Back from the visit. The customer builds welding cells for machine and vehicle-parts makers, and needs a floor-mounted six-axis robot arm for MIG welding to fit into them. They would take 300 a year. Controller and welding source exist and stand apart.

**What it must do**
- Carry 6 kg, with the load's centre up to 100 mm ahead of the tool face and 50 mm off its axis.
- Reach 1,440 mm from the base axis to the wrist, and swing through 300 degrees in all. Most seams lie well inside that reach.
- Turn at 100 deg/s or more on the three main axes, 140 on the next two and 300 on the last.
- Come back to a taught point within 0.1 mm either way.
- Take 350 A at 35% duty. Torch cables snagging on fixtures are their worst cause of stops.
- Carry its own 300 mm wire spool (52 mm bore, 15 kg).

**Where it goes**
- Four M16 anchors on a 300 mm square. At most 200 kg without wire, lifted by one hook.
- The torch has M4 screws on a 56 mm circle, a 44 mm spigot, a 4 mm dowel and a 20 mm cable.
- Supply is 220 V, 1.7 kVA.
- Weld shop, two shifts, spatter and grinding dust. They ask for IP67.
- ISO 10218-1 applies. No axis may drop when power goes.
- After a motor change the old programs must still fit.

**Money and our shop**
Works cost should stay under 10,000 euros, without controller and torch. We are a machine shop with a jobbing foundry next door. Our mill's travel is about 600 mm; longer work goes over the gantry router and the jig grinder. We have no quench furnace.

# The design

**What full stretch asks of the joints**

1. **Links.** The shoulder (J2) stands 150 mm ahead of the base axis and 430 up. The upper arm is 580; the forearm runs 680 along a line 200 above the elbow axis (J3). Stretched, that is 150 + 580 + √(680² + 200²) = 1,439 mm. The tool face lies 140 beyond the wrist.

2. **Loads.** One kilogram at the wrist costs the shoulder 9.81 × 1.289 = 12.6 N m. Stretched level with 6 kg, I estimate 530 N m at J2 and 174 at J3. The pitch axis, J5, holds 6 × 9.81 × 0.24 = 14 N m, plus about 3 for the wrist itself. J6 holds 6 × 9.81 × 0.05 = 3 N m.

**Keeping the torch cable off the fixtures**

3. **Cable through the arm.** A cable slung outside is cheap but snags, which is the customer's main complaint. I lead it through J4 and J6. J4's tube has a 38 mm bore, which passes the 20 mm cable with a 6 mm lead on each side. J6's liner has a 39 mm bore.

4. **Feeder on the elbow, in line with J4.** On the floor it would push wire through a long, moving conduit. Here the wire enters straight. The feeder is live, so it stands on an acetal plate and insulating bushes. The spool rides on the turret.

5. **Wrist motors in the forearm's arch.** Motors behind the elbow would need concentric shafts, which take the room of the cable. Two 100 W motors lie across the arch instead, each with a belt under a side cover.

**Drives, axis by axis**

6. **Solid cycloidal reducers on J1 to J3.** A hollow J1 reducer would pass the cables up the middle, but it costs more. The cost aim decides for solid ones, with the motor on J1's axis and the lines looped round the pedestal. The reducers' own bearings carry the links, so the upper arm hangs on one side and needs no second bearing.

7. **Torque needed against torque given** (rated / peak):
   - J1, 750 W, 153:1: about 70 kg m² to full speed in 0.3 s needs some 485 N m; 290 / 870.
   - J2, 1.5 kW, 153:1: 530 held, about 930 when accelerating; 412 / 1,029.
   - J3, 750 W, 121:1: 174 held, about 274 accelerating; 167 / 412.
   - J4, 200 W, belt 22:50 and a hollow strain-wave unit 50:1: 17 with the wrist bent; 45 / 130.
   - J5, 100 W, belt 18:26 and 80:1: 17; 22 / 43.
   - J6, 100 W, 5:1 gearbox, belt 18:36, mitre pair and spur pair 17:87, so 51:1: 3; 8 / 11.

   J2 and J3 exceed their reducers' catalogue ratings at full stretch. The next size up adds mass and cost for a pose that is seldom used, so whether shorter life there will do stays open until the buyer answers.

8. **J6 with little slack.** A shim sets the mitres and two jack screws set the spur pair. I estimate 5 arcmin of play, or 0.05 mm either way at the wire's tip. With no quench furnace, the spur gears are cut in tempered 42CrMo4 and nitrided, and their seats are ground last.

**Castings that suit a 600 mm mill**

9. **Iron low down, aluminium further out.** Base, turret and upper arm are ductile iron; elbow, forearm and wrist are A356-T6, heat-treated outside for want of a quench furnace. An aluminium upper arm would ease J2, but with the same walls it would bend more than twice as far. Weldments need jigs and stress relief for six hollow shapes, and steel moulds don't pay at 300 a year. Sand casting with cores it is.

10. **Upper arm in one piece.** It is 580 + 97 + 78 = 755 mm long, beyond the mill. Splitting it adds a bolted joint. The gantry machine roughs it, and the jig grinder finishes both joint seats in one holding, which keeps J2 and J3 parallel.

**Lines that must survive the swing**

11. **J1.** Eight lines roll in loops on an acetal ring. The encoder and signal lines, the gas hose and J1's power line loop on one side; the welding cable and the other two power lines on the other. Two clamps grip them below, a split entry frame above.

12. **Arm.** Power, signals and gas climb inside the hollow upper arm in a 28 mm conduit. The 70 mm² welding cable runs outside in three clips: 350 / 70 = 5 A/mm². It needs a bend of 3.5 × 15 = 52.5 mm. J1's loop misses that with (122 − 26) / 2 = 48, and needs more height or a suppler cable; the 54 I estimate at the worst end of J2 is too close and must be measured.

**Stops, zero marks and seals**

13. All six motors have brakes. Polyurethane buffers stop J1, J2 and J3 half a degree past their ranges; J4 to J6 rely on the controller's limits. Whether the buffers and stops take full load at full speed, about ½ × 70 × 2.08² = 151 J at J1, must be worked out.

14. Pins or gauges reset each axis's zero, so that programs should still fit after a motor change. A 3.6 V lithium cell on the board under the base's battery lid keeps the encoders' turn counts, which a power cut would otherwise wipe out.

15. Long forearm covers close metal to metal over a soft cord, because six screws can't press a flat gasket evenly. V-rings close the gaps at J1 and J4.

**Making**
- Base, turret, upper arm, elbow, forearm, wrist and forearm covers: sand-cast, machined, painted with fits masked. Most cast walls carry draft; most machined faces carry 3 mm of stock (1.5 on the covers).
- Flat covers, brackets, motor plates, discs and gaskets: cut by laser. Only the feeder bracket is bent.
- Shafts, pulleys, J1 motor flange and tool flange: turned.
- Wrist nose, stop block and loop clamps: milled.
- Bought: motors, reducers, J6's gearbox, mitre gears, bearings, belts, seals, buffers, connectors, back-up cell, eye bolt, feeder and torch.

**Assembly**
1. Lay ring, lines and clamps in the base; fit stop block and battery lid.
2. Bolt J1's motor flange and then its reducer into the turret, lower it on, and drive six M14 screws from below.
3. Fit J1's motor through the hatch, then J2's reducer and motor.
4. Bolt on the upper arm, then the elbow, built up on the bench with its eye bolt.
5. Bolt the forearm to J4 with a long driver along its tunnel.
6. Set the wrist in the fork, fit J5's unit and J6's gears, and set both meshes.
7. Plug in the wrist motors' leads, fit these motors and their belts, plug the other leads, grease, close the remaining covers.
8. Fit feeder, spool holder, clips and torch; set the zeros.

For service, J2's and J3's motors come off to the left, and the belts lie behind covers. J1's reducer can only come out with the robot off its anchors.

J2's or J3's motor takes its brake along, and the arm would fall. Before release both joints still need a mechanical lock that goes in before the motor is loosened and also backs the brakes while the robot hangs from its hook. It must hold either way, 530 N m at J2 and 241 at J3, where the hook lifts the robot from 138 mm ahead of the axis: 178 × 9.81 × 0.138.

**Check against the brief**
- Payload 6 kg: missed as a continuous load at full stretch, where J2 (530 against 412 N m) and J3 (174 against 167) are over their ratings. J3 stays within its peak by estimate; J2's 930 of 1,029 is too near for one. That peak and both reducers' life in two shifts must be worked out, then tested. Question to the buyer: will the robot often move the full 6 kg at full stretch? If so, J2 and J3 need the next reducer size, which adds mass and cost. J2's motor must then be checked with the added mass: at the efficiency taken for J1 it gives 4.8 × 153 × 0.79 = 580 N m, little more than the 530.
- Reach: missed by 1 mm, 1,439 against 1,440; the upper arm must grow by 2 mm.
- Swing: met, 340 degrees against 300.
- Speeds: met by ratio and motor speed, 119, 136, 137, 160, 156 and 346 deg/s against 100, 140 and 300.
- Repeatability 0.1 mm: to be tested.
- Mass: met, 178 kg estimated against 200.
- One hook: missed until J2 and J3 have their lock. An M12 eye bolt good for 340 kg stands on the elbow, since a threaded boss alone gives the hook no hold. But the brakes of J2 and J3 must hold the arm in its lifting pose, which is to be tested, and the lock that backs them is still to be designed: where it grips turret, upper arm and elbow, and what section bears the torques named under Assembly.
- Anchors and torch face: met, 18 mm holes on a 300 mm square; M4 on 56 mm, 44 mm bore, 4 mm dowel.
- Spool: met, on a braked 51 mm spindle for the 52 mm bore; 15 kg loads its 8 mm steel arm to under 20 N/mm² of 235.
- 350 A at 35%: to be tested for heating.
- Snagging: to be tested. The torch cable stays within the forearm's outline up to the tool, but the welding cable and the wire conduit's loop run outside the arm. With the torch cable fitted, J4 and J6 together may turn only 220 degrees either way.
- Supply 1.7 kVA: to be tested. J2 alone, lifting at full stretch and speed, takes 530 × 2.37 / 0.79 = 1.59 kW before motor losses, so the controller must limit joint moves.
- IP67: missed, as far as I can judge. The V-rings keep out dust and splashes; I don't expect them to stand immersion. J1 and J4 need radial shaft seals instead, which cost more, turn harder, and want ground steel tracks and deeper seats than J1's 8 mm gap and J4's 3 mm cover offer. The motors, rear sockets and welding terminal must be rated IP67 too, and then the arm needs an immersion test. Against spatter, the outer cable and conduit still need sleeves or proven sheaths. None of the changes named here is in the model yet: it still has the V-rings, the 580 mm upper arm, J1's 48 mm cable bend and the present J2 and J3 reducers, and lacks the mechanical lock, the sleeves and the IP67-rated motors, sockets and terminal.
- ISO 10218-1, and no axis dropping: all six axes have brakes; their holding torque and conformity are to be tested.
- Programs after a motor change: zero marks on all axes; accuracy to be tested.
- Cost: not costed; parts and hours must be priced against the 10,000 euros. Solid reducers, sand castings and laser-cut plates serve it.

design.py (build123d, millimetres) builds the pieces and their assembly, and ends with product, the parts list, where each made piece names the folder of its shop programs. Its other words: bodies: what moves as one, the first standing still; joins: how the copies of a body hold; joints: a tree, each at 0 in the pose drawn; couples: gears, screws, belts and cables; cables: drawn only; order: each copy with the way it comes from, and how far; show: about six seconds of the product at work; stands: false if it is held, hung or bolted down; mounted: what a wall, door or bench holds; yearly: how many are made in a year; spec: the ratings, loads, sizes and flows of such a product; drives: what moves each axis; tools: tool points with their payload; unit: two parts of one bought reducer or screw. Part 1 of 5:

FILE: design.py
"""Six-axis hollow-wrist arc welding robot 6 kg payload, 1,440 mm reach."""
import math
from functools import cache
from typing import NamedTuple

from build123d import *


# ---------------------------------------------------------------- axes
SHOULDER = (150, 430)  # J2: forward of J1, above the floor
ARM_LENGTH = 580  # J2 to J3
RISE = 200  # J3 up to the J4 line
FORE_LENGTH = 680  # J3 to J5, along the J4 line
HAND = 140  # J5 to the tool face
WRIST_PITCH = 68

ARM = Pos(SHOULDER[0], 0, SHOULDER[1])
ELBOW = ARM * Pos(0, 0, ARM_LENGTH)
FORE = ELBOW * Pos(0, 0, RISE)
WRIST = FORE * Pos(FORE_LENGTH, 0, 0) * Rot(0, WRIST_PITCH, 0)
FLOOR = Location()

# ---------------------------------------------------------------- shop sizes
STOCK = 3  # left on cast faces that are machined
DRAFT = 1.5  # degrees, on walls that the pattern forms
PRINT = 25  # how far a core runs on past the casting
LEAD_IN = 0.5  # chamfer of seats and spigots
SLIP = 0.04  # comes off every spigot
TIGHT = 0.01  # on the seat of a pressed bearing ring
GASKET, GASKET_GAP = 2, 1.7  # soft NBR sheet, glued to its cover: free and squeezed
SOFT_CORD, CORD_GROOVE = 2.5, (3.2, 1.9)  # long covers close metal to metal over a soft cord, and squeeze it by 0.6: its section, its groove's width and depth
CLAMP_GAP = 0.1  # left open so that screws clamp a bearing's ring
FLOAT = 0.5  # end room of a bearing ring that slides in its seat
PITCH = {3: 0.5, 4: 0.7, 5: 0.8, 6: 1, 8: 1.25, 10: 1.5, 12: 1.75, 14: 2}
FINE = 1.5  # pitch of glands, connectors and unions
ZERO_PIN, NOTCH_DEPTH = 4, 1  # each axis is zeroed by a pin through two holes, or a gauge in two facing notches
CLEARANCE = {3: 3.4, 4: 4.5, 5: 5.5, 6: 6.6, 8: 9, 10: 11, 14: 15.5}
CAP_HEAD = {3: 5.5, 4: 7, 5: 8.5, 6: 10, 8: 13, 10: 16, 14: 21}  # ISO 4762
COUNTERBORE = {3: 6, 4: 8, 5: 10, 6: 11, 8: 15, 10: 18, 14: 24}
BUTTON_HEAD = {3: 5.7, 4: 7.6, 5: 9.5}  # ISO 7380
HEX_KEY = {3: 2.5, 4: 3, 5: 4, 6: 5, 8: 6, 10: 8, 14: 12}
ADD, CUT, COMMON = Mode.ADD, Mode.SUBTRACT, Mode.INTERSECT


# ---------------------------------------------------------------- places
# A place is an axis, a level on it, and two coordinates across it: X takes (y, z), Y takes (x, z), Z takes (x, y).
def spot(axis, level, p=(0, 0)):
    return Vector({"X": (level, p[0], p[1]), "Y": (p[0], level, p[1]), "Z": (p[0], p[1], level)}[axis])


def plane(axis, level):
    return {"X": Plane.YZ.offset(level), "Y": Plane.XZ.offset(-level), "Z": Plane.XY.offset(level)}[axis]


def seat(axis, level, way=1, p=(0, 0), turn=0):
    """Where a piece stands whose own z points that way along the axis."""
    return Plane(spot(axis, level, p), spot(axis, 0, (1, 0)), spot(axis, way)).location * Rot(0, 0, turn)


def across(axis, v):
    """A point's level on the axis, and its two coordinates across it."""
    x, y, z = (round(c, 3) for c in v)
    return {"X": (x, (y, z)), "Y": (y, (x, z)), "Z": (z, (x, y))}[axis]


def polar(r, angle, centre=(0, 0)):
    return centre[0] + r * math.cos(math.radians(angle)), centre[1] + r * math.sin(math.radians(angle))


def bolt_circle(d, count, start=0, centre=(0, 0)):
    return tuple(polar(d / 2, start + k * 360 / count, centre) for k in range(count))


def grid(us, vs):
    return [(u, v) for u in us for v in vs]


# ---------------------------------------------------------------- outlines: corners (u, v) or (u, v, radius)
def oblong(u0, u1, v0, v1, r=0):
    return [(u0, v0, r), (u1, v0, r), (u1, v1, r), (u0, v1, r)]


def round_end(centre, r, before, after):
    """Corners that carry an outline anticlockwise round a circle, tangent to the corners before and after it."""
    def touch(p, side):
        du, dv = p[0] - centre[0], p[1] - centre[1]
        return math.degrees(math.atan2(dv, du) + side * math.acos(r / math.hypot(du, dv)))
    first = touch(before, 1)
    step = (touch(after, -1) - first) % 360 / 3
    return [(*polar(r / math.cos(math.radians(step / 2)), first + (k + 0.5) * step, centre), r) for k in range(3)]


def bends(corners):
    """Each corner with its radius, the headings into and out of it, and the angle that it turns to the left."""
    points = [Vector(c[0], c[1]) for c in corners]
    for k, p in enumerate(points):
        a, b = (p - points[k - 1]).normalized(), (points[(k + 1) % len(points)] - p).normalized()
        yield p, corners[k][2] if len(corners[k]) > 2 else 0, a, b, math.atan2(a.cross(b).Z, a.dot(b))


def inset(corners, t, least=1):
    """The outline moved inward by t; no round corner ends up tighter than least."""
    hand, out = math.copysign(1, sum(b[4] for b in bends(corners))), []
    for p, r, a, b, turn in bends(corners):
        q = p + Vector(-(a + b).Y, (a + b).X) * (hand * t / (1 + a.dot(b)))
        out.append((q.X, q.Y, r and max(r - t * hand * math.copysign(1, turn), least)))
    return out


def strokes(corners):
    """The outline as lines (start, end) and arcs (start, middle, end)."""
    arcs = []
    for p, r, a, b, turn in bends(corners):
        reach = r * math.tan(abs(turn) / 2)
        arcs.append([p - a * reach, p + (b - a).normalized() * (r / math.cos(turn / 2) - r) if r else p, p + b * reach])
    out = []
    for this, following in zip(arcs, arcs[1:] + arcs[:1]):
        if (following[0] - this[2]).length < 1e-4:
            this[2] = following[0]
        out += [tuple(this)] * ((this[2] - this[0]).length > 1e-4) + [(this[2], following[0])] * (this[2] is not following[0])
    return out


def outline_face(corners):
    return Face(Wire([Edge.make_line(*s) if len(s) == 2 else Edge.make_three_point_arc(*s) for s in strokes(corners)]))


def sketch(axis, level, corners):
    return plane(axis, level) * outline_face(corners)


def on_rim(corners, t, places):
    """The points that lie t inside the outline, nearest to these places."""
    line = sketch("Z", 0, inset(corners, t)).outer_wire()
    return [(round(q.X, 1), round(q.Y, 1)) for q in (line.closest_points(Vector(p))[0] for p in places)]


# ---------------------------------------------------------------- features
def prism(axis, corners, a, b, draft=0, mode=ADD, edge=0):
    """An outline extruded from level a to level b; with draft it narrows on the way, and edge rounds its far end."""
    along = spot(axis, b - a).normalized()
    if edge:
        with BuildPart(mode=Mode.PRIVATE) as p:
            prism(axis, corners, a, b, draft)
            fillet(p.faces().sort_by(Axis((0, 0, 0), along))[-1].edges(), edge)
        return add(p.part, mode=mode)
    if draft:
        top = inset(corners, abs(b - a) * math.tan(math.radians(draft)))
        return loft([sketch(axis, a, corners), sketch(axis, b, top)], ruled=True, mode=mode)
    return extrude(sketch(axis, a, corners), abs(b - a), dir=along, mode=mode)


def turned(axis, profile, centre=(0, 0), mode=ADD):
    """A profile of (diameter, level) or (diameter, level, radius) revolved about the axis."""
    corners = [(c[0] / 2, *c[1:]) for c, following in zip(profile, profile[1:] + profile[:1]) if math.dist(c[:2], following[:2]) > 1e-6]
    origin, outward, along = spot(axis, 0, centre), spot(axis, 0, (1, 0)), spot(axis, 1)
    return revolve(Plane(origin, outward, outward.cross(along)) * outline_face(corners), Axis(origin, along), mode=mode)


def barrel(axis, d, a, b, centre=(0, 0), draft=0, bore=0, mode=ADD):
    end = d - 2 * abs(b - a) * math.tan(math.radians(draft))
    return turned(axis, [(bore, a), (d, a), (end, b), (bore, b)], centre, mode)


def block(x0, x1, y0, y1, z0, z1, r=0, mode=ADD):
    return prism("Z", oblong(x0, x1, y0, y1, r), z0, z1, mode=mode)


def blend(builder, r, where=lambda edge: True):
    """Rounds the corners in which the last feature met the rest."""
    fillet([e for e in builder.edges(Select.NEW) if where(e)], r)


def steps(start, *lands, inside=False, edge=LEAD_IN):
    """One side of a turned profile: lands (diameter, end level) from the start level on, their free edges chamfered."""
    out, level, side = [], start, -1 if inside else 1
    for k, (d, end) in enumerate(lands):
        way = math.copysign(edge, end - level)
        drop = [side * (d - lands[j][0]) if 0 <= j < len(lands) else math.inf for j in (k - 1, k + 1)]
        foot = [d - side * (2 * edge if h > 2 * edge + 0.9 else h) for h in drop]  # a low step is all lead-in
        out += [(foot[0], level), (d, level + way)] if drop[0] > 0 else [(d, level)]
        out += [(d, end - way), (foot[1], end)] if drop[1] > 0 else [(d, end)]
        level = end
    return out


class Round(NamedTuple):
    """A turned piece: its outside and its bore, both as (diameter, level) with the level rising."""
    axis: str
    outside: list
    bore: list = None

    def revolve(self):
        turned(self.axis, self.outside + (self.bore or [(0, self.outside[0][1]), (0, self.outside[-1][1])])[::-1])


class Seat(NamedTuple):
    """A bored seat, from the level of its mouth to that of its floor."""
    axis: str
    d: float
    mouth: float
    floor: float
    centre: tuple = (0, 0)
    edge: float = LEAD_IN


def bore(*seats):
    for s in seats:
        lead = math.copysign(s.edge, s.floor - s.mouth)
        turned(s.axis, [(0, s.mouth), (s.d + 2 * s.edge, s.mouth), (s.d, s.mouth + lead), (s.d, s.floor), (0, s.floor)], s.centre, CUT)


class Holes(NamedTuple):
    """Holes from a level, that way along the axis. kind: drill, flat (a counterbore), ream, or tap (to the depth of thread)."""
    axis: str
    points: list
    level: float
    way: int
    d: float
    depth: float
    kind: str = "drill"
    thread: float = 0
    pitch: float = 0

    @property
    def drill(self):
        return round(self.d - self.pitch + 0.01, 1) if self.kind == "tap" else self.d - 0.2 if self.kind == "ream" else self.d

    def threads(self):
        return [{"male": False, "d": self.d, "pitch": self.pitch, "from": list(spot(self.axis, self.level, p)),
                 "to": list(spot(self.axis, self.level + self.way * self.thread, p))} for p in self.points]


def tapped(axis, points, level, way, size, thread, pitch=None, depth=None):
    pitch = pitch or PITCH[size]
    return Holes(axis, points, level, way, size, depth or thread + 2 * pitch, "tap", thread, pitch)


def reamed(axis, points, level, way, d, depth):
    return Holes(axis, points, level, way, d, depth + 1, "ream", depth)


def drill(*groups):
    for h in groups:
        point = 0 if h.kind == "flat" else h.drill / 2 / math.tan(math.radians(59))
        sized = [(h.d, 0), (h.d, h.thread), (h.drill, h.thread)] if h.thread else [(h.d, 0)]
        tool = turned("Z", [(0, 0), *sized, (h.drill, h.depth), (0, h.depth + point)], mode=Mode.PRIVATE)
        add([seat(h.axis, h.level, h.way, p) * tool for p in h.points], mode=CUT)


class Notch(NamedTuple):
    """A zero notch in the face at that level, sunk that way, between two centres of its cutter."""
    axis: str
    level: float
    way: int
    ends: list

    def cut(self):
        (u0, v0), (u1, v1), r = *sorted(self.ends), ZERO_PIN / 2
        prism(self.axis, oblong(u0 - r, u1 + r, v0 - r, v1 + r, r), self.level, self.level + self.way * NOTCH_DEPTH, mode=CUT)


class Groove(NamedTuple):
    """A seal's groove along that middle line, in the face at that level, sunk that way."""
    axis: str
    middle: list
    level: float
    way: int
    size: tuple = CORD_GROOVE

    def cut(self):
        width, depth = self.size
        outer, inner = (sketch(self.axis, self.level, inset(self.middle, side * width / 2)) for side in (-1, 1))
        extrude(outer - inner, depth, dir=spot(self.axis, self.way), mode=CUT)


class Bolts(NamedTuple):
    """A set of screws: their heads bear at one level, and the tapped piece begins at another."""
    axis: str
    points: list
    head: float
    face: float
    size: int
    length: int
    kind: str = "ISO4762"

    @property
    def way(self):
        return 1 if self.face > self.head else -1

    def clear(self, above=0):
        return Holes(self.axis, self.points, self.head - self.way * above, self.way, CLEARANCE[self.size], abs(self.face - self.head) + above + 0.5)

    def sunk(self, depth):
        return Holes(self.axis, self.points, self.head - self.way * depth, self.way, COUNTERBORE[self.size], depth, "flat")

    def tap(self):
        thread = math.ceil(self.length - abs(self.face - self.head) + 1.5 * PITCH[self.size])
        return tapped(self.axis, self.points, self.face, self.way, self.size, thread)

    def through(self, wall):
        return tapped(self.axis, self.points, self.face, self.way, self.size, wall + 2 * PITCH[self.size])

    def moved(self, place):
        """The same screws as seen from the link in which their piece stands at that place."""
        at = lambda level, p=(0, 0): (place * Pos(spot(self.axis, level, p))).position
        axis = max("XYZ", key=lambda a: abs(across(a, at(1) - at(0))[0]))
        return self._replace(axis=axis, points=[across(axis, at(0, p))[1] for p in self.points], head=across(axis, at(self.head))[0], face=across(axis, at(self.face))[0])

    def places(self):
        return [seat(self.axis, self.head, -self.way, p) for p in self.points]


class Plate(NamedTuple):
    """A flat piece between two levels: its outline, windows and holes (diameter, points), and the holes that are drilled after."""
    axis: str
    corners: list
    a: float
    b: float
    windows: list = ()
    holes: list = ()
    drilled: list = ()

    def extrude(self):
        with BuildSketch(plane(self.axis, self.a)) as flat:
            add(sketch("Z", 0, self.corners))
            for window in self.windows:
                add(sketch("Z", 0, window), mode=CUT)
            for d, points in self.holes:
                with Locations(*points):
                    Circle(d / 2, mode=CUT)
        extrude(flat.sketch, abs(self.b - self.a), dir=spot(self.axis, self.b - self.a).normalized())
        drill(*self.drilled)


def passing(bolts):
    return CLEARANCE[bolts.size], bolts.points


def gasket(corners, window, bolts, thickness=GASKET, gap=GASKET_GAP, hole=None):
    """The flat seal under a cover, drawn free: half of its squeeze lies in the cover and half in the rim."""
    middle = bolts.face - bolts.way * gap / 2
    return Plate(bolts.axis, corners, middle - thickness / 2, middle + thickness / 2, [window], [(hole or CLEARANCE[bolts.size], bolts.points)])


# ================================================================ bought units, to their catalogue sizes
class Servo(NamedTuple):
    """An AC servo motor. Its mounting face lies at z = 0, the shaft points up, the plugs stand on its +y side."""
    name: str
    frame: float
    length: float
    pilot: float
    circle: float
    bolt: int
    flange: float
    shaft: float
    reach: float
    shoulder: float
    key: float
    end_tap: int
    plug: float
    grams: int

    @property
    def ears(self):
        return bolt_circle(self.circle, 2 if self.frame == 40 else 4, 45)

    @property
    def brake(self):
        """Where the brake's housing begins and ends."""
        return -round(0.56 * self.length), -round(0.8 * self.length)

    @property
    def plugs(self):
        """The mouths of the power and the encoder plug; the smallest frame has one plug for both."""
        out = self.frame / 2 + (1 if self.frame == 110 else 1.4) * self.plug
        return [(0, out, -round(0.7 * self.length))] if self.frame == 40 else [(0, out, -round(0.3 * self.length)), (0, out, -round(0.68 * self.length))]

    def bolts(self, length):
        return Bolts("Z", self.ears, -self.flange, 0, self.bolt, length)

    def end_thread(self, end=None):
        return tapped("Z", [(0, 0)], end or self.reach, -1, self.end_tap, 3 * self.end_tap)


SERVO_1500 = Servo("AC servo motor 200 V 1.5 kW 4.8 Nm 3000 rpm (4500 at most), 110 frame, short 19 x 35 shaft, 24 V brake, 17-bit encoder", 110, 197, 95, 130, 8, 12, 19, 35, 4, 6, 6, 34, 7600)
SERVO_750 = Servo("AC servo motor 200 V 750 W 2.4 Nm 3000 rpm, 80 frame, 24 V brake, 17-bit encoder", 80, 160, 70, 90, 6, 8, 19, 35, 4, 6, 6, 16, 3600)
SERVO_200 = Servo("AC servo motor 200 V 200 W 0.64 Nm 3000 rpm, 60 frame, 24 V brake, 17-bit encoder", 60, 150, 50, 70, 5, 7, 14, 30, 8, 5, 5, 14, 1500)
SERVO_100 = Servo("AC servo motor 200 V 100 W 0.32 Nm 3000 rpm, 40 frame, 24 V brake, 17-bit encoder", 40, 130, 30, 46, 4, 5, 8, 25, 10, 3, 3, 11, 760)
PILOT_HEIGHT = 3
RUN = 0.1  # between the parts of a unit that turn in each other


def motor_section(m):
    """A square whose corners are fluted to make way for the motor's screws."""
    half, flute = m.frame / 2, CAP_HEAD[m.bolt] / 2 + 0.6
    side = m.ears[0][0] - flute
    corner = ((half, side, 1.5), (side, side, flute), (side, half, 1.5))
    return [(su * u, sv * v, r) for su, sv in ((1, 1), (-1, 1), (-1, -1), (1, -1)) for u, v, r in corner[::su * sv]]


def key_top(shaft, key):
    return shaft / 2 + 0.4 * key


def keyway(shaft, key, a, b):
    """DIN 6885 keyway in a hub."""
    block(0, key_top(shaft, key) + 0.2, -key / 2, key / 2, a, b, mode=CUT)


def keyed_end(shaft, key, a, b):
    """A shaft end from a to b with its DIN 6885 key."""
    turned("Z", [(0, a), (shaft - 0.02, a), (shaft - 0.02, b - LEAD_IN), (shaft - 2 * LEAD_IN, b), (0, b)])
    prism("X", oblong(-key / 2 + 0.01, key / 2 - 0.01, a + 1, b - 1, key / 2 - 0.1), shaft / 4, key_top(shaft, key))


BOOT, BOOT_BEND, BOOT_ANGLE = 28, 26, 70  # J2's plugs have angled backshells that lean to the rear


def plug(m, mouth):
    barrel("Y", m.plug, m.frame / 2 - 3, mouth[1], (0, mouth[2]))
    barrel("Y", m.plug + 3, mouth[1] - 0.7 * m.plug, mouth[1] - 0.2 * m.plug, (0, mouth[2]))
    if m is SERVO_1500:
        with BuildSketch(Plane(mouth, z_dir=(0, 1, 0))) as neck:
            Circle(BOOT / 2)
        revolve(neck.sketch, Axis((-BOOT_BEND, mouth[1], 0), (0, 0, 1)), BOOT_ANGLE)


@cache
def make_servo_stator(m):
    with BuildPart() as p:
        block(-m.frame / 2, m.frame / 2, -m.frame / 2, m.frame / 2, -m.flange, 0, m.frame / 14)
        prism("Z", motor_section(m), -m.flange, m.brake[0])
        barrel("Z", m.pilot - SLIP, 0, PILOT_HEIGHT)
        for mouth in m.plugs[:-1]:
            plug(m, mouth)
        barrel("Z", m.shaft + 3 + RUN, m.brake[0], PILOT_HEIGHT, mode=CUT)
        barrel("Z", m.frame / 2 + 1, m.brake[0] + 8 - RUN, -m.flange - 6 + RUN, mode=CUT)
        drill(m.bolts(0).clear()._replace(depth=m.flange))
    return p.part


@cache
def make_servo_rotor(m):
    with BuildPart() as p:
        barrel("Z", m.shaft + 3, m.brake[1] - 8, m.shoulder)
        barrel("Z", m.frame / 2, m.brake[0] + 8, -m.flange - 6)  # magnets
        barrel("Z", 0.6 * m.frame, m.brake[1] + 4, m.brake[1] + 7)  # brake disc
        barrel("Z", 0.5 * m.frame, m.brake[1] - 8, m.brake[1] - 6)  # code disc
        keyed_end(m.shaft, m.key, m.shoulder, m.reach)
        drill(m.end_thread())
    return p.part


@cache
def make_servo_brake(m):
    with BuildPart() as p:
        prism("Z", motor_section(m), *m.brake)
        plug(m, m.plugs[-1])
        barrel("Z", m.shaft + 4, *m.brake, mode=CUT)
        barrel("Z", 0.6 * m.frame + 2, m.brake[1] + 3.7, m.brake[1] + 7.3, mode=CUT)
    return p.part


@cache
def make_servo_encoder(m):
    with BuildPart() as p:
        half = round(0.38 * m.frame)
        prism("Z", oblong(-half, half, -half, half, m.frame / 5), m.brake[1], -m.length, edge=2)
        barrel("Z", 0.5 * m.frame + 3, m.brake[1], m.brake[1] - 12, mode=CUT)
    return p.part


class Reducer(NamedTuple):
    """A reducer with its own output bearing. The output face lies at z = 0, the input comes from above."""
    output: float
    body: float
    flange: float
    levels: tuple  # case begins, flange begins, flange ends, case ends
    case_bolts: Bolts
    output_bolts: Bolts
    centre: float
    dowel: tuple  # a diamond pin clocks the link on the output face: diameter, place
    length: float = 0  # of a cycloidal reducer, over the shroud of its spur gears
    stack: float = 0  # from its output face to its motor's face

    @property
    def shroud(self):
        return 0.7 * self.output


def rows(r, step=38):
    """Six screws in two rows of three."""
    return tuple(polar(r, side + a) for side in (0, 180) for a in (-step, 0, step))


def dowel_hole(r, place=FLOOR):
    """The hole for a reducer's dowel in the link, in which the reducer stands at that place."""
    d, at = r.dowel
    pin = Bolts("Z", [at], 1, 0, d, 0).moved(place)
    return reamed(pin.axis, pin.points, pin.face, pin.way, d, d + 1)


DOWEL_LAND, DOWEL_FLAT = 1 / 3, 30  # a diamond head: the width of its two lands, in diameters, and the angle of its four flats
DOWEL_NECK, DOWEL_EDGE = 0.5, 0.3  # its shank ends so far under the face; its chamfers


@cache
def make_dowel(d, shank):
    """A diamond pin, two diameters long: its round press shank lies below z = 0, and the lands of its head face along y."""
    head = 2 * d - shank
    edge = polar((d - SLIP) / 2, math.degrees(math.acos(DOWEL_LAND)))
    u, v = polar(d / 4, 90 + DOWEL_FLAT, edge)
    ridge = edge[0] + edge[1] * math.tan(math.radians(DOWEL_FLAT))
    with BuildPart() as p:
        Round("Z", steps(-shank, (d + TIGHT, -DOWEL_NECK), (d - 2 * DOWEL_EDGE, -DOWEL_EDGE), (d - SLIP, head), edge=DOWEL_EDGE)).revolve()
        for side in (1, -1):
            prism("Z", [(side * ridge, 0), (side * u, v), (side * d, v), (side * d, -v), (side * u, -v)], -DOWEL_NECK, head, mode=CUT)
    return p.part


WASHER_M4, WASHER_M5, WASHER_M6 = (4.3, 9, 0.8), (5.3, 10, 1), (6.4, 12, 1.6)  # ISO 7089
SMALL_WASHER, LARGE_WASHER = (5.3, 9, 1), (6.4, 18, 1.6)  # ISO 7092 and ISO 7093
RV40 = Reducer(140, 160, 190, (4, 28, 48, 66), Bolts("Z", bolt_circle(175, 16, 11.25), 28, 48, 8, 35), Bolts("Z", rows(45), -16, 0, 14, 35), 32, (8, (0, -45)), 76, 92)
RV20 = Reducer(105, 124, 145, (4, 20, 38, 56), Bolts("Z", bolt_circle(135, 16, 11.25), 20, 38, 6, 30), Bolts("Z", rows(33), -15, 0, 10, 30), 32, (6, (0, -36)), 65, 82)
WAVE32 = Reducer(100, 110, 142, (5, 12, 32, 50), Bolts("Z", bolt_circle(128, 12, 15), 12, 32, 5, 30), Bolts("Z", rows(35, 22.5), -24 - WASHER_M6[2], 0, 6, 35), 52, (5, (0, 35)))
WAVE17 = Reducer(48, 62, 80, (4, 23.5, 30.5, 33.5), Bolts("Z", bolt_circle(71, 8, 22.5), 30.5, 23.5, 4, 16), Bolts("Z", bolt_circle(28, 6, 30), -14.5 - SMALL_WASHER[2], 0, 5, 25), 12, (3, (19, 0)))
RELIEF = 2  # behind a case's pilot and a shroud, so that a reducer seats on its flange alone
GEAR_SLEEVE, GEAR_END = 30, 60  # input gear: its sleeve's diameter, and its tip's distance from the motor face
GEAR_BOLT = Bolts("Z", [(0, 0)], GEAR_END, SERVO_750.reach, 6, 40)
CORD = 2  # O-ring section
RING_GROOVE = (2.8, 1.55)  # width, depth
FACE_RING = 44  # O-ring bore on the output faces, inside the screws
CASE_RING = {RV40.output: 157, RV20.output: 121}  # and round the cases' pilots
CASE_RING_SET = 7  # from the case's end


@cache
def make_reducer_case(r):
    begin, front, back, end = r.levels
    with BuildPart() as p:
        Round("Z", steps(begin, (r.body - SLIP, front), (r.flange, back), (r.body - SLIP, end))).revolve()
        barrel("Z", r.output + RUN, begin, end - (3 if r.output not in CASE_RING else 0), mode=CUT)
        barrel("Z", r.output + 4 + RUN, begin + 5 - RUN, begin + 11 + RUN, mode=CUT)  # race of the output bearing
        barrel("Z", r.centre + 1, begin, end, mode=CUT)
        drill(r.case_bolts.clear())
        if r.output in CASE_RING:
            barrel("Z", r.body + 1, end - CASE_RING_SET - RING_GROOVE[0] / 2, end - CASE_RING_SET + RING_GROOVE[0] / 2, bore=CASE_RING[r.output], mode=CUT)
    return p.part


@cache
def make_reducer_output(r):
    begin, end = r.levels[0], r.levels[3]
    with BuildPart() as p:
        if r.output in CASE_RING:
            Round("Z", steps(0, (r.output - SLIP, end), (r.shroud, r.length))).revolve()
            barrel("Z", FACE_RING + 2 * RING_GROOVE[0], 0, RING_GROOVE[1], bore=FACE_RING, mode=CUT)
        else:
            Round("Z", steps(0, (r.output - SLIP, end - 3.5))).revolve()
        barrel("Z", r.output + 4, begin + 5, begin + 11)
        barrel("Z", r.centre + RUN, 6 if r is WAVE17 else 0, max(end, r.length), mode=CUT)
        if r.output not in CASE_RING:
            barrel("Z", 0.8 * r.output + RUN, end - 13 - RUN, end - 5 + RUN, mode=CUT)  # flexspline, round the wave generator
        drill(r.output_bolts.tap(), Holes("Z", [r.dowel[1]], 0, 1, r.dowel[0], r.dowel[0], "flat"))
    return p.part


@cache
def make_input_gear():
    """The cycloidal reducers' input gear, as it stands on the motor's shaft."""
    m = SERVO_750
    with BuildPart() as p:
        Round("Z", [(GEAR_SLEEVE, m.shoulder), (GEAR_SLEEVE, 41), (GEAR_SLEEVE - 3, 46), (18, 46), (18, GEAR_END)]).revolve()  # the taper opens the seal's lip
        barrel("Z", m.shaft, m.shoulder, m.reach + 0.5, mode=CUT)
        keyway(m.shaft, m.key, m.shoulder, m.reach + 0.5)
        drill(GEAR_BOLT.clear())
    return p.part


J4_BORE = 44
J4_HUB = (76, 64)  # the wave generator's hub: diameter, and its face behind the output face
J4_HUB_BOLTS = Bolts("Z", bolt_circle(68, 6), J4_HUB[1] + 6, J4_HUB[1], 4, 12)
J4_HUB_PILOT = 50


def make_j4_wave_generator():
    end = WAVE32.levels[3]
    with BuildPart() as p:
        turned("Z", [(J4_BORE, 4), (WAVE32.centre, 4), (WAVE32.centre, end - 13), (0.8 * WAVE32.output, end - 13), (0.8 * WAVE32.output, end - 5), (WAVE32.centre, end - 5),
                     (WAVE32.centre, end + 2), (J4_HUB[0], end + 2), J4_HUB, (J4_HUB_PILOT, J4_HUB[1]), (J4_HUB_PILOT, J4_HUB[1] - 3), (J4_BORE, J4_HUB[1] - 3)])
        drill(J4_HUB_BOLTS.tap())
    return p.part


J5_SHAFT_END = WAVE17.levels[1] + SERVO_100.reach


def make_j5_wave_generator():
    m, end = SERVO_100, WAVE17.levels[3]
    with BuildPart() as p:
        barrel("Z", WAVE17.centre, 8, WAVE17.levels[1] + m.shoulder + 2)
        barrel("Z", 0.8 * WAVE17.output, end - 13, end - 5)
        keyed_end(m.shaft, m.key, WAVE17.levels[1] + m.shoulder + 2, J5_SHAFT_END)
        drill(m.end_thread(J5_SHAFT_END))
    return p.part


GEARHEAD = 40  # length of J6's planetary gearbox; its front is that of the motor
GEARHEAD_TAPS = SERVO_100.bolts(12).moved(Pos(0, 0, -GEARHEAD))
GEARHEAD_BOLTS = Bolts("Z", [(u, -v) for u, v in SERVO_100.ears], 4, 0, 4, 12)


def make_gearhead_housing():
    m = SERVO_100
    with BuildPart() as p:
        block(-m.frame / 2, m.frame / 2, -m.frame / 2, m.frame / 2, -GEARHEAD, 0, 3)
        barrel("Z", m.pilot - SLIP, 0, PILOT_HEIGHT)
        barrel("Z", m.pilot, -GEARHEAD, -GEARHEAD + PILOT_HEIGHT + 0.5, mode=CUT)
        barrel("Z", 28, -GEARHEAD, -6, mode=CUT)
        barrel("Z", m.shaft + 3 + RUN, -6, PILOT_HEIGHT, mode=CUT)
        drill(GEARHEAD_TAPS.tap(), GEARHEAD_BOLTS.tap())
    return p.part


def make_gearhead_sun():
    """Sun gear with its clamp hub, as it stands on the motor's shaft."""
    m = SERVO_100
    with BuildPart() as p:
        barrel("Z", 20, m.shoulder, m.reach + 1)
        barrel("Z", 7, m.reach + 1, GEARHEAD - 8)
        barrel("Z", m.shaft - 0.02, m.shoulder, m.reach, mode=CUT)
        keyway(m.shaft, m.key, m.shoulder, m.reach)
    return p.part


def make_gearhead_output():
    m = SERVO_100
    with BuildPart() as p:
        barrel("Z", 27, -13, -6 - RUN)  # planet carrier
        barrel("Z", 7 + RUN, -13, -8 + RUN, mode=CUT)
        barrel("Z", m.shaft + 3, -7, m.shoulder)
        keyed_end(m.shaft, m.key, m.shoulder, m.reach)
        drill(m.end_thread())
    return p.part


# bore, outside, width
B6811, B6812, B6900, B6001, RA6008 = (55, 72, 9), (60, 78, 10), (10, 22, 6), (12, 28, 8), (60, 76, 8)
GEAR_SEAL, NOSE_SEAL, REAR_SEAL, CHAMBER_CAP = (GEAR_SLEEVE, 47, 7), (66, 78, 6), (50, 62, 5), (0, 40, 7)
CROSS_SEAL, PIVOT_SEAL = (13, 19, 3), (60, 70, 5)


@cache
def make_bearing_ring(sizes, outer):
    d, outside, width = sizes
    split = d + 0.32 * (outside - d)
    with BuildPart() as p:
        if outer:
            Round("Z", steps(0, (outside, width), edge=0.3), [(split + 0.5, 0), (split + 0.5, width)]).revolve()
            barrel("Z", split + 1, width / 3, 2 * width / 3, bore=split - 0.5)  # balls or rollers
        else:
            Round("Z", [(split, 0), (split, width)], steps(0, (d, width), inside=True, edge=0.3)).revolve()
            barrel("Z", split + 1, width / 3 - 0.02, 2 * width / 3 + 0.02, bore=split - 0.56, mode=CUT)
    return p.part


@cache
def make_seal(sizes):
    """Its closed back lies at z = 0; its open side faces the grease."""
    d, outside, width = sizes
    with BuildPart() as p:
        wall = 1.5 if outside - d > 10 else 0.15 * (outside - d) - 0.2
        lip = [(d + 2 * wall, 0), (d, width - 2), (d, width - 1), (d + 2 * wall, width - 1), (d + 10 * wall / 3, wall)] if d else [(0, 0), (0, wall)]
        turned("Z", [(outside, 0.4), (outside - 0.8, 0), *lip, (outside - 2 * wall, wall), (outside - 2 * wall, width), (outside - 0.8, width), (outside, width - 0.4)])
    return p.part


@cache
def make_o_ring(bore_d):
    with BuildPart() as p:
        Torus((bore_d + CORD) / 2, CORD / 2)
    return p.part


def make_cord(groove, section=SOFT_CORD):
    """An endless cord as it lies on the floor of its groove, drawn free."""
    path = sketch(groove.axis, groove.level + groove.way * (groove.size[1] - section / 2), groove.middle).outer_wire()
    with BuildPart() as p:
        with BuildSketch(Plane(path @ 0, z_dir=path % 0)) as cord:
            Circle(section / 2)
        sweep(cord.sketch, path)
    return p.part


@cache
def make_screw(kind, size, length):
    with BuildPart() as p:
        tip = [(0, -length), (size - 0.8, -length), (size, 0.4 - length), (size, 0)]
        if kind == "ISO4762":
            top, key = size, HEX_KEY[size]
            turned("Z", [*tip, (CAP_HEAD[size], 0), (CAP_HEAD[size], 0.9 * top), (CAP_HEAD[size] - 0.2 * top, top), (0, top)])
        elif kind == "ISO7380":
            top, key, d = 0.55 * size, 0.62 * size, BUTTON_HEAD[size]
            turned("Z", [*tip, (d, 0), (d, 0.15 * top), (0.85 * d, 0.6 * top), (0.5 * d, top), (0, top)])
        else:
            top, key = 0, size / 2
            turned("Z", [*tip, (0, 0)])
        prism("Z", bolt_circle(key / math.cos(math.pi / 6), 6), top, top - 0.45 * size, mode=CUT)
    return p.part


@cache
def make_ring(d, outside, thickness):
    """A washer, shim, pin or spacer."""
    with BuildPart() as p:
        barrel("Z", outside, 0, thickness, bore=d)
    return p.part


FITTINGS = {12: 17, 16: 21, 20: 26, 25: 33, 32: 42}  # thread: across the corners
FITTING_THREAD, LOCK_NUT = 10, 4
WELD_CABLE, WELD_FITTING, GLAND_HEIGHT = 15, 25, 30  # 70 mm2
CONNECTORS = {16: 36, 20: 48}  # thread: height of the mated pair, for the sizes M17 and M23
CONDUIT, CONDUIT_BORE, CONDUIT_FITTING, CONDUIT_RING = 28, 25, 32, (42, 12)
HOSE, UNION_REACH, UNION_HEIGHT = 6, 14, 10
GREASE_FITTING = (8, 13, 16)  # thread, across the corners, height


def make_gland():
    corners = FITTINGS[WELD_FITTING]
    with BuildPart() as p:
        barrel("Z", WELD_FITTING, -FITTING_THREAD, GLAND_HEIGHT - 5)
        prism("Z", bolt_circle(corners, 6), 0, 4)
        prism("Z", bolt_circle(corners, 6), 7, GLAND_HEIGHT - 5)
        barrel("Z", 0.86 * corners, GLAND_HEIGHT - 5, GLAND_HEIGHT, draft=25)
        barrel("Z", WELD_CABLE + 0.2, -FITTING_THREAD, GLAND_HEIGHT, mode=CUT)
    return p.part


@cache
def make_connector(size):
    """A keyed panel socket with the lead's plug on it; drawn mated"""
    d, height = FITTINGS[size], CONNECTORS[size]
    with BuildPart() as p:
        turned("Z", [(0, -FITTING_THREAD), *steps(-FITTING_THREAD, (size, 6), (d - 1, height / 2), (size, height - 6)), (size - 4, height), (0, height)])
        prism("Z", bolt_circle(d, 6), 0, 3)
    return p.part


@cache
def make_conduit_gland():
    """It grips the conduit's end; the lines in the conduit run on through it."""
    d, height = CONDUIT_RING
    with BuildPart() as p:
        turned("Z", [(CONDUIT_BORE, -FITTING_THREAD), (CONDUIT_FITTING, -FITTING_THREAD), (CONDUIT_FITTING, 0), (d, 0), (d, height, 3), (CONDUIT + 0.2, height), (CONDUIT + 0.2, 0), (CONDUIT_BORE, 0)])
    return p.part


@cache
def make_lock_nut(size):
    with BuildPart() as p:
        prism("Z", bolt_circle(FITTINGS[size] + 1, 6), 0, LOCK_NUT)
        barrel("Z", size, 0, LOCK_NUT, mode=CUT)
    return p.part


@cache
def make_union():
    with BuildPart() as p:
        barrel("Z", 12, -UNION_REACH, UNION_HEIGHT)
        prism("Z", bolt_circle(FITTINGS[12], 6), 0, 5)
        barrel("Z", HOSE, -UNION_REACH, UNION_HEIGHT, mode=CUT)
    return p.part


@cache
def make_grease_fitting():
    size, corners, height = GREASE_FITTING
    with BuildPart() as p:
        barrel("Z", size, -size, 0)
        prism("Z", bolt_circle(corners, 6), 0, 5)
        barrel("Z", corners - 2.5, 5, height)
        barrel("Z", HOSE - 2, -size, height, mode=CUT)
    return p.part


class Buffer(NamedTuple):
    """A polyurethane buffer on a steel foot with a stud. The foot stands on z = 0."""
    d: float
    height: float
    size: int
    stud: float

    def hole(self, depth):
        return tapped("Z", [(0, 0)], 0, -1, self.size, depth)


SMALL_BUFFER, LARGE_BUFFER = Buffer(20, 12, 6, 7), Buffer(32, 22, 8, 10)


@cache
def make_buffer(b):
    with BuildPart() as p:
        turned("Z", [(0, -b.stud), (b.size, -b.stud), (b.size, 0), (b.d, 0), (b.d, b.height, 2), (0, b.height)])
    return p.part


def plugs(axis, points, level, way, size=8, length=10):
    """Set screws that close holes, their tops at that level."""
    return Bolts(axis, points, level - 0.01 * way, level, size, length, "ISO4026")


@cache
def make_v_ring(shaft, section, width):
    """As it is stretched on its shaft; free, it is a tenth smaller. Its lip runs on the plane z = 0."""
    d, outside = shaft - 1.6, shaft + 2 * section
    with BuildPart() as p:
        turned("Z", [(d, 0.3 * width), (outside - 2, 0), (outside, 0), (shaft + section, 0.45 * width), (outside, 0.45 * width), (outside, width), (d, width)])
    return p.part


# ================================================================ base
DRUM, DRUM_TOP, DRUM_ROOM = 330, 158, 304
SEAL_SEAT = (316, 152)  # J1's V-ring sits on it: its diameter and its shoulder
DATUM = oblong(150, 167, -20, 20)  # its milled front locates the robot on its bed
BOX_BACK, BOX_HALF, BOX_TOP = -268, 125, 135
BASE_WALL = 11
BASE_FLOOR = (5, 16)  # its underside and top
SOLE = 276  # the underside is relieved inside this
ANCHORS = grid((-150, 150), (-150, 150))  # four M16 anchors
FOOT = [(140, -54), (226, -29, 16), (241, 0, 26), (226, 29, 16), (140, 54)]
FOOT_TOP, FOOT_RIB = 22, 56
FOOT_WELL = [(150, -36, 4), (260, -12, 4), (260, 12, 4), (150, 36, 4)]
J1_FACE = 50
J1 = seat("Z", J1_FACE, turn=90)
J1_OUTPUT_BOLTS = RV40.output_bolts.moved(J1)
PEDESTAL, PEDESTAL_TOP, PEDESTAL_WELL = 166, J1_FACE + 3, (142, 26)
J1_SPIGOT = Seat("Z", RV40.output, PEDESTAL_TOP, J1_FACE)
HUMP = [(-264, -102, 6), (-178, -102, 4), (-234, 0, 170), (-178, 102, 4), (-264, 102, 6)]
HUMP_TOP = 156
BATTERY_WELL = oblong(-254, -216, -80, 80, 5)
BOX_MOUTH = oblong(-104, 104, 24, 114, 8)
REAR_FACE = oblong(-119, 119, 9, 129, 5)
REAR_BOLTS = Bolts("X", grid((-111.5, -37.5, 37.5, 111.5), (16.5, 121.5)) + grid((-111.5, 111.5), (69,)), BOX_BACK - GASKET_GAP - 4, BOX_BACK, 4, 12)
REAR_INSIDE = BOX_BACK - GASKET_GAP
LID_POINTS = grid((-254, -198), (-92, 92)) + grid((-258,), (-31, 31)) + grid((-211,), (-42, 42))
LID_BOLTS = Bolts("Z", LID_POINTS, HUMP_TOP + GASKET_GAP + 4, HUMP_TOP, 4, 12, "ISO7380")  # free when J1 is turned aside
STOP_FOOT, STOP_POST = oblong(-205, -173, -46, 46, 6), oblong(-205, -187, -8, 8, 2)  # J1's stop block
STOP_LEVELS = (BOX_TOP - 4, 146, 166)  # the floor of its recess, the top of its foot and of its post
STOP_RECESS, STOP_BOSS = inset(STOP_FOOT, -0.1), 22
STOP_BOLTS = Bolts("Z", grid((-189,), (-33, 33)), STOP_LEVELS[0] + 5, STOP_LEVELS[0], 10, 20)
STOP_BUFFER = (-196, 156.5)  # the turret's lug meets a buffer half a degree beyond the range
STOP_TAP = tapped("Y", [STOP_BUFFER], STOP_POST[0][1], 1, SMALL_BUFFER.size, STOP_POST[2][1] - STOP_POST[0][1] + 2)
J1_ZERO, J1_ZERO_BOSS = polar(177.5, 143), 146
GREASE_INLET = (-PEDESTAL / 2 - 3, 38)  # J1's grease comes up through the pedestal and leaves above the reducer
GREASE_WAY = [tapped("X", [(0, GREASE_INLET[1])], GREASE_INLET[0], 1, GREASE_FITTING[0], 10, depth=76), Holes("Z", [(-12, 0)], J1_FACE, -1, 6, J1_FACE - GREASE_INLET[1])]
SLIDE_LEVEL = BASE_FLOOR[1] + 2  # the cable loops roll on an acetal ring
LINES = {  # diameter, the radius of its lane, and the side on which it loops: the signals keep to the other side from the welding current
    "J1 power": (8, 110, 1), "gas": (HOSE, 119, 1), "J1 encoder": (6, 127, 1), "J2 encoder": (6, 135, 1), "arm signals": (10, 145, 1),
    "J2 power": (10, 111, -1), "arm power": (13, 125.5, -1), "welding": (WELD_CABLE, 142.5, -1),
}
LOOP_START, LOOP_SHIFT = 32, 8.5  # they are clamped at this angle from the rear, and so far inside their lanes, where a driver reaches both screws
LOOP_COMB, LOOP_COMB_WIDTH = oblong(88.5, 150.5, 0, 27, 2), 14
LOOP_GRIP = 0.9  # a seat is as wide as its line, and so much of it high
LOOP_CLAMPS = {side: Rot(0, 0, 180 - side * LOOP_START) * Pos(0, 0, SLIDE_LEVEL) for side in (1, -1)}
LOOP_BOLT = Bolts("Z", [(93, 0), (146, 0)], LOOP_COMB[2][1] + WASHER_M4[2], BASE_FLOOR[1] - SLIDE_LEVEL, 4, 35)
LOOP_BOLTS = LOOP_BOLT.moved(LOOP_CLAMPS[1])._replace(points=[p for c in LOOP_CLAMPS.values() for p in LOOP_BOLT.moved(c).points])
SLIDE_EARS = [(*polar(153, 180 - side * LOOP_START), 20) for side in (1, -1)]  # they carry the clamps' outer ends
SLIDE_RING = Plate("Z", [*round_end((0, 0), 146, SLIDE_EARS[1], SLIDE_EARS[0]), *SLIDE_EARS], BASE_FLOOR[1], SLIDE_LEVEL, (), [(2 * LOOP_COMB[0][0], [(0, 0)]), passing(LOOP_BOLTS)])
FLOOR_PLUGS = plugs("Z", bolt_circle(236, 4), BASE_FLOOR[1], -1, 10)  # the casting is held by their holes
TOOTHED_WASHER, LUG_THICKNESS = (5.3, 10, 0.6), 1  # DIN 6798 A; it bites through the paint
EARTH_BOLT = Bolts("Z", [(0, 0)], TOOTHED_WASHER[2] + LUG_THICKNESS, 0, 5, 8)
BASE_EARTH = seat("Z", BASE_FLOOR[1], 1, (-242, 60))  # under the battery well
ANCHOR_HOLES = Holes("Z", ANCHORS, FOOT_TOP, -1, 18, FOOT_TOP + 1)
ANCHOR_SEATS = Holes("Z", ANCHORS, FOOT_RIB, -1, 32, FOOT_RIB - FOOT_TOP + 2, "flat")
BASE_JIG_HOLES = [FLOOR_PLUGS.through(BASE_WALL), LOOP_BOLTS.tap(), GREASE_WAY[0], EARTH_BOLT.moved(BASE_EARTH).tap()]
BASE_TOP_HOLES = [STOP_BOLTS.through(STOP_BOSS - 4), reamed("Z", [J1_ZERO], J1_ZERO_BOSS, -1, ZERO_PIN, 8), dowel_hole(RV40, J1), GREASE_WAY[1], LID_BOLTS.tap()]
BASE_UNDER_HOLES = [J1_OUTPUT_BOLTS.sunk(J1_OUTPUT_BOLTS.head - PEDESTAL_WELL[1]), J1_OUTPUT_BOLTS.clear()]


@cache
def base_skin():
    with BuildPart() as foot:
        prism("Z", FOOT, -STOCK, FOOT_RIB, 3)
        prism("Y", [(158, FOOT_RIB + 1), (230, FOOT_TOP + 3), (260, FOOT_TOP + 3), (260, 80), (158, 80)], -80, 80, mode=CUT)
        prism("Z", FOOT_WELL, FOOT_RIB + 2, FOOT_TOP, 3, CUT, edge=2)
    with BuildPart() as p:
        barrel("Z", DRUM, -STOCK, DRUM_TOP + STOCK, draft=DRAFT)
        prism("Z", oblong(BOX_BACK - 10, -80, -BOX_HALF, BOX_HALF, 9), -STOCK, BOX_TOP, DRAFT, edge=4)
        blend(p, 6, lambda e: e.center().Z > 0)
        block(BOX_BACK - 20, BOX_BACK - STOCK, -140, 140, -10, 150, mode=CUT)
        prism("Z", HUMP, BOX_TOP - 2, HUMP_TOP + STOCK, DRAFT)
        blend(p, 3)
        with PolarLocations(0, 4, 45):
            add(foot.part)
        blend(p, 4, lambda e: e.bounding_box().min.Z < 0 < e.center().Z)  # the feet's flanks
        prism("Z", [(x + STOCK, y, 2) for x, y, _ in DATUM], -STOCK, FOOT_TOP, DRAFT)
        barrel("Z", 16, BOX_TOP - 2, J1_ZERO_BOSS, J1_ZERO, 5)
    return p.part

@cache
def base_cores():
    with BuildPart() as room:
        turned("Z", [(PEDESTAL, BASE_FLOOR[1], 5), (DRUM_ROOM, BASE_FLOOR[1], 5), (DRUM_ROOM, DRUM_TOP + PRINT), (0, DRUM_TOP + PRINT),
                     (0, PEDESTAL_TOP + STOCK), (PEDESTAL, PEDESTAL_TOP + STOCK)])
        prism("X", oblong(-112, 112, BASE_FLOOR[1], BOX_TOP - BASE_WALL, 6), -100, BOX_BACK + 14, edge=3)
        prism("X", BOX_MOUTH, BOX_BACK - PRINT, BOX_BACK + 21)
        prism("Z", BATTERY_WELL, BOX_TOP - 20, HUMP_TOP + PRINT)
        prism("Z", inset(STOP_FOOT, -4), BOX_TOP, BOX_TOP - STOP_BOSS, 5, CUT)
        block(GREASE_INLET[0], -70, -9, 9, BASE_FLOOR[1] - 1, GREASE_INLET[1] + 9, mode=CUT)
    with BuildPart() as under:
        d, top = PEDESTAL_WELL
        turned("Z", [(0, -PRINT), (SOLE, -PRINT), (SOLE, 0), (SOLE - 10, BASE_FLOOR[0]), (d, BASE_FLOOR[0], 5), (d, top, 6), (0, top)])
    return [room.part, under.part]


def make_base():
    with BuildPart() as p:
        add(base_skin())
        add(base_cores(), mode=CUT)
        block(-300, 300, -300, 300, -10, 0, mode=CUT)
        block(-300, -170, -120, 120, HUMP_TOP, HUMP_TOP + 10, mode=CUT)
        block(BOX_BACK - 10, BOX_BACK, -140, 140, 0, HUMP_TOP, mode=CUT)
        block(DATUM[1][0], DATUM[1][0] + 10, -40, 40, 0, FOOT_RIB, mode=CUT)
        prism("Z", STOP_RECESS, STOP_LEVELS[0], HUMP_TOP, mode=CUT)
        d, shoulder = SEAL_SEAT
        turned("Z", [(0, DRUM_TOP), (d - 2, DRUM_TOP), (d, DRUM_TOP - 1), (d, shoulder), (DRUM, shoulder), (DRUM, DRUM_TOP + 10), (0, DRUM_TOP + 10)], mode=CUT)
        barrel("Z", PEDESTAL + 10, PEDESTAL_TOP, PEDESTAL_TOP + 10, mode=CUT)
        bore(J1_SPIGOT)
        drill(*BASE_JIG_HOLES, *BASE_UNDER_HOLES, *BASE_TOP_HOLES, ANCHOR_SEATS, ANCHOR_HOLES, REAR_BOLTS.tap())
    return p.part


def make_stop_block():
    with BuildPart() as p:
        prism("Z", STOP_FOOT, *STOP_LEVELS[:2])
        prism("Z", STOP_POST, *STOP_LEVELS[1:])
        drill(STOP_BOLTS.sunk(STOP_LEVELS[1] - STOP_BOLTS.head), STOP_BOLTS.clear(), STOP_TAP)
    return p.part


def loop_seats(side):
    """The diameter of each line on that side, and the radius at which it is clamped."""
    return [(d, r - LOOP_SHIFT) for d, r, on in LINES.values() if on == side]


def comb_outline(side):
    (inner, foot, _), (outer, _, _), *back = LOOP_COMB
    seats = [corner for d, r in loop_seats(side) for corner in ((r - d / 2, foot, 0), (r - d / 2, LOOP_GRIP * d, d / 2), (r + d / 2, LOOP_GRIP * d, d / 2), (r + d / 2, foot, 0))]
    return [(inner, foot, 0), *seats, (outer, foot, 0), *back]


def make_comb(side):
    """It presses each line of one loop on the slide ring in a seat of its own; the lines run along y."""
    with BuildPart() as p:
        prism("Y", comb_outline(side), -LOOP_COMB_WIDTH / 2, LOOP_COMB_WIDTH / 2)
        drill(LOOP_BOLT.clear())
    return p.part


def make_loop_clamp():
    return make_comb(1)


def make_power_loop_clamp():
    return make_comb(-1)


# Rear plate: two upright size 10B heavy-duty sockets, the welding terminal, and the unions for gas and for J1's grease
POWER_SOCKET, SIGNAL_SOCKET = (0, 69), (75, 69)
SOCKETS = [POWER_SOCKET, SIGNAL_SOCKET]
SOCKET_HOLES = (83, 32)  # size 10B, along and across
SOCKET_LEVER, SOCKET_WIDTH = [(9, 8, 4), (24, 8, 4), (52, 24, 3), (52, 33, 3), (40, 33, 3), (9, 18, 4)], 57  # latched; the width over the levers
SOCKET_CONTACTS = grid(range(-21, 22, 7), range(-10, 11, 4))
SOCKET_POINTS = grid(*((-size / 2, size / 2) for size in SOCKET_HOLES))
SOCKET_BOLTS = Bolts("X", [(y + v, z + u) for y, z in SOCKETS for u, v in SOCKET_POINTS], REAR_BOLTS.head - 4, REAR_BOLTS.head, 4, 8)
WELD_TERMINAL, GAS_UNION, GREASE_UNION = (-71, 46), (-54, 94), (-88, 94)
CONNECTOR_PLATE = Plate("X", REAR_FACE, REAR_BOLTS.head, REAR_INSIDE, [oblong(y - 17.5, y + 17.5, z - 30, z + 30, 2) for y, z in SOCKETS],
                        [passing(REAR_BOLTS), (20.4, [WELD_TERMINAL]), (12.4, [GAS_UNION, GREASE_UNION])], [SOCKET_BOLTS.through(4)])
REAR_GASKET = gasket(REAR_FACE, BOX_MOUTH, REAR_BOLTS)
BOARD = (32, 110, 1.6)  # encoder back-up board
BOARD_HOLES = grid((-12, 12), (-50, 50))
CELL_HOLDER = (-4, 26)  # its plus pin
CELL_PEGS = [(CELL_HOLDER[0] + u, CELL_HOLDER[1] - v) for u, v in ((6, 2.75), (-6, 49.23))]  # Keystone 2460
PEG_HOLE = 2.64
STANDOFF = (4.2, 10)  # self-clinching, M3, blind so that the lid stays tight
STANDOFF_TAP = tapped("Z", [(0, 0)], STANDOFF[1], -1, 3, 6)
BOARD_AT = seat("Z", LID_BOLTS.head - STANDOFF[1], -1, (-235, 0))
BOARD_BOLTS = Bolts("Z", BOARD_HOLES, BOARD[2], 0, 3, 6).moved(BOARD_AT)
BATTERY_LID = Plate("Z", inset(HUMP, 1), HUMP_TOP + GASKET_GAP, LID_BOLTS.head, (), [passing(LID_BOLTS)], [Holes("Z", BOARD_BOLTS.points, LID_BOLTS.head, -1, STANDOFF[0], 5)])
BATTERY_GASKET = gasket(BATTERY_LID.corners, BATTERY_WELL, LID_BOLTS)


def make_plate(plate):
    with BuildPart() as p:
        plate.extrude()
    return p.part


def make_slide_ring():
    return make_plate(SLIDE_RING)


def make_connector_plate():
    return make_plate(CONNECTOR_PLATE)


def make_rear_gasket():
    return make_plate(REAR_GASKET)


def make_battery_lid():
    return make_plate(BATTERY_LID)


def make_battery_gasket():
    return make_plate(BATTERY_GASKET)


@cache
def make_standoff():
    with BuildPart() as p:
        barrel("Z", STANDOFF[0], 0, STANDOFF[1])
        drill(STANDOFF_TAP)
    return p.part


def make_battery_board():
    return make_plate(Plate("Z", oblong(-BOARD[0] / 2, BOARD[0] / 2, -BOARD[1] / 2, BOARD[1] / 2), 0, BOARD[2], (), [(3.2, BOARD_HOLES), (PEG_HOLE, CELL_PEGS)]))


def make_backup_cell():
    """A lithium cell of size AA in its holder, as it stands on the board."""
    u, v, top = CELL_HOLDER[0], CELL_HOLDER[1] - 26, BOARD[2]
    with BuildPart() as p:
        block(u - 8.5, u + 8.5, v - 29, v + 29, top, top + 10)
        barrel("Y", 14.5, v - 25, v + 25, (u, top + 8.5))
        for peg in CELL_PEGS:
            barrel("Z", PEG_HOLE, 0, top + 1, peg)
    return p.part


def make_socket(pins):
    """Power comes in on pins and the signals on sleeves, under different keys: neither plug fits the other's socket."""
    with BuildPart() as p:
        prism("Y", SOCKET_LEVER, -SOCKET_WIDTH / 2, SOCKET_WIDTH / 2)
        block(0, 46, -25.5, 25.5, 0, 40, mode=CUT)
        barrel("Y", 6, -26, 26, (15, 13))  # its pivots
        mirror(about=Plane.YZ)
        block(-46.5, 46.5, -21.5, 21.5, 0, 4, 4)
        block(-36, 36, -21, 21, 4, 24, 5)
        block(-29, 29, -17, 17, -18, 0, 2)
        block(-30, 30, -15, 15, 10, 24, 2, CUT)
        block(*((-34, -30, -4, 4) if pins else (30, 34, 4, 12)), 10, 24, mode=CUT)  # key
        drill(Holes("Z", SOCKET_POINTS, 4, -1, CLEARANCE[SOCKET_BOLTS.size], 4))
        if pins:
            with Locations(*((*at, 14) for at in SOCKET_CONTACTS)):
                Cylinder(0.8, 8)
        else:
            block(-27, 27, -13, 13, 10, 22, 2)
            drill(Holes("Z", SOCKET_CONTACTS, 22, -1, 2, 8, "flat"))
    return p.part


def make_weld_terminal():
    with BuildPart() as p:
        turned("Z", [(0, -26), (16, -26), (16, -10), (20, -10), (20, 0), (38, 0), (36, 18), (13, 18), (13, -2), (0, -2)])
    return p.part


LUG_BARREL = (18, 0, 3.2)  # where the wire goes in


@cache
def make_earth_lug():
    with BuildPart() as p:
        Plate("Z", oblong(-5, LUG_BARREL[0], -5, 5, 4), TOOTHED_WASHER[2], EARTH_BOLT.head, (), [(TOOTHED_WASHER[0], [(0, 0)])]).extrude()
        barrel("X", 5, 9, LUG_BARREL[0], LUG_BARREL[1:])
    return p.part


# ================================================================ turret
DISC, DISC_LEVELS = 368, (149, 158, 172)  # skirt's edge, underside, top
SKIRT_ROOM, TUB_FOOT = 343, 168
SEAL_TRACK = (296, 338, DISC_LEVELS[1] + 2)  # J1's V-ring runs on it: two diameters and the level
J1_LUG = oblong(174, 202, -11, 11, 2)
HUB = 204  # round the J1 reducer
J1_CASE_BOLTS = RV40.case_bolts.moved(J1)
J1_MOTOR_FACE = J1_FACE + RV40.stack
J1_MOTOR = seat("Z", J1_MOTOR_FACE, -1, turn=90)
J1_CASE_SEAT = Seat("Z", RV40.body, J1_CASE_BOLTS.face, J1_MOTOR_FACE)
MOTOR_WELL = 118
TUB = [(-231, -72, 8), (-104, -72, 6), (-104, -100, 8), (92, -100, 12), (92, 102, 25), (-85, 102, 20), (-115, 72, 20), (-231, 72, 8)]
TUB_TOP, TUB_WALL = 280, 8
HATCH_FOOT, HATCH_TOP = oblong(-208, 64, -68, 68, 16), 305
HATCH_RIM = oblong(-186, 56, -62, 62, 12)
HATCH = oblong(-173, 43, -44, 44, 3)
HATCH_FOAM, HATCH_GAP, HATCH_BOSS = 5, 3.2, 8  # the cheek overhangs this rim, so it stays as cast: thick foam, and bosses that the lid is clamped on
HATCH_BOLTS = Bolts("Z", grid((-170, -78, 14), (-55.5, 55.5)), HATCH_TOP + HATCH_GAP + 2, HATCH_TOP + HATCH_GAP, 4, 10, "ISO7380")
SIDE_BOX = [(-100, 174, 4), (60, 174, 10), (118, 222, 10), (118, 268, 8), (76, 298, 10), (-38, 298, 10), (-58, 280, 10), (-100, 280, 6)]
SIDE_FACE = -166
SCOOP, SCOOP_ENDS = [(-80, TUB_TOP), (-126, TUB_TOP, 6), (-146, 302), (-80, 302)], (-70, 71)  # in the side box's roof, where the upper arm lies back
SIDE_MOUTH = inset(SIDE_BOX, 13, least=3)
SIDE_GROOVE = Groove("Y", inset(SIDE_BOX, 9.5, least=6), SIDE_FACE, 1)
SIDE_POINTS = on_rim(SIDE_BOX, 4.5, [(-100, 174), (-20, 174), (60, 174), (118, 238), (62, 298), (-25, 298), (-100, 280), (-100, 227)])
SIDE_BOLTS = Bolts("Y", SIDE_POINTS, SIDE_FACE - 3, SIDE_FACE, 4, 10, "ISO7380")
NOSE = [(50, 165), (96, 165), (150, 228, 10), (100, 284, 10), (50, 284)]  # the side box runs out against the neck
NOSE_FACE = -112
TAIL_FACE = -75
TAIL_PAD = oblong(-216, -128, 184, 274, 6)
TAIL_BOLTS = Bolts("Y", grid((-209.5, -134.5), (190.5, 267.5)), TAIL_FACE - GASKET_GAP - 3, TAIL_FACE, 4, 12, "ISO7380")
WELD_GLAND = (-163, 238)
CHEEK, CHEEK_FACE = 204, -77
JOINT_FACE = -RV20.stack  # output faces of J2 and J3; J3's motor face lies in the middle plane
J2_MOTOR_FACE, J2_MOTOR_BOSS = JOINT_FACE + RV40.stack, 160
RV_PLACE = seat("Y", JOINT_FACE)
J2_MOTOR, J3_DRIVE = ARM * seat("Y", J2_MOTOR_FACE, -1), seat("Y", 0, -1)
NECK = [(58, 165), (160, 165), (212, 365), (150, 430), (58, 400)]
NECK_FRONT = [(-68, 165), (14, 165), (14, 300), (-1, 325), (-1, 440), (-46, 440), (-46, 335)]
NECK_POCKET = [(-55, 192, 4), (3, 192, 4), (-7, 324, 4), (-37, 324, 4)]
NECK_POCKET_FLOOR = 104
J1_RANGE, J2_RANGE, J3_RANGE = (-170, 170), (-90, 155), (-82, 68)
OVERRUN = 0.5  # degrees from the end of a range to its buffer
J2_BUFFER = (122, -72, 22)  # the buffers on the upper arm's lug: radius, level, and the angle of their faces from its middle
J2_LUGS = [(90 - end - side * (J2_BUFFER[2] + OVERRUN), side) for end, side in zip(J2_RANGE, (-1, 1))]  # the angles of their faces, and their sides
J2_LUG = 30  # their thickness
J2_LUG_PARTS = [(CHEEK / 2 - 12, CHEEK / 2 + 14, -20, CHEEK_FACE + 3), (CHEEK / 2 + 4, J2_BUFFER[0] + 17, -41, -87)]  # root and head, radii and levels; a driver passes them to J1's motor
J2_ZERO = Notch("Y", CHEEK_FACE, 1, [(SHOULDER[0] + r, SHOULDER[1]) for r in (92, 106)])
CONDUIT_TILT = math.degrees(math.atan2(SIDE_BOX[4][1] - SIDE_BOX[3][1], SIDE_BOX[3][0] - SIDE_BOX[4][0]))
CONDUIT_LEAN, CONDUIT_BOSS = 20, (45, 9)  # the gland leans outward on a boss, so that the upper arm sweeps under the conduit: its diameter and height
TURRET_CONDUIT = Pos((SIDE_BOX[3][0] + SIDE_BOX[4][0]) / 2, -144, (SIDE_BOX[3][1] + SIDE_BOX[4][1]) / 2) * Rot(0, CONDUIT_TILT, 0) * Pos(0, 0, CONDUIT_BOSS[1]) * Rot(CONDUIT_LEAN, 0, 0)
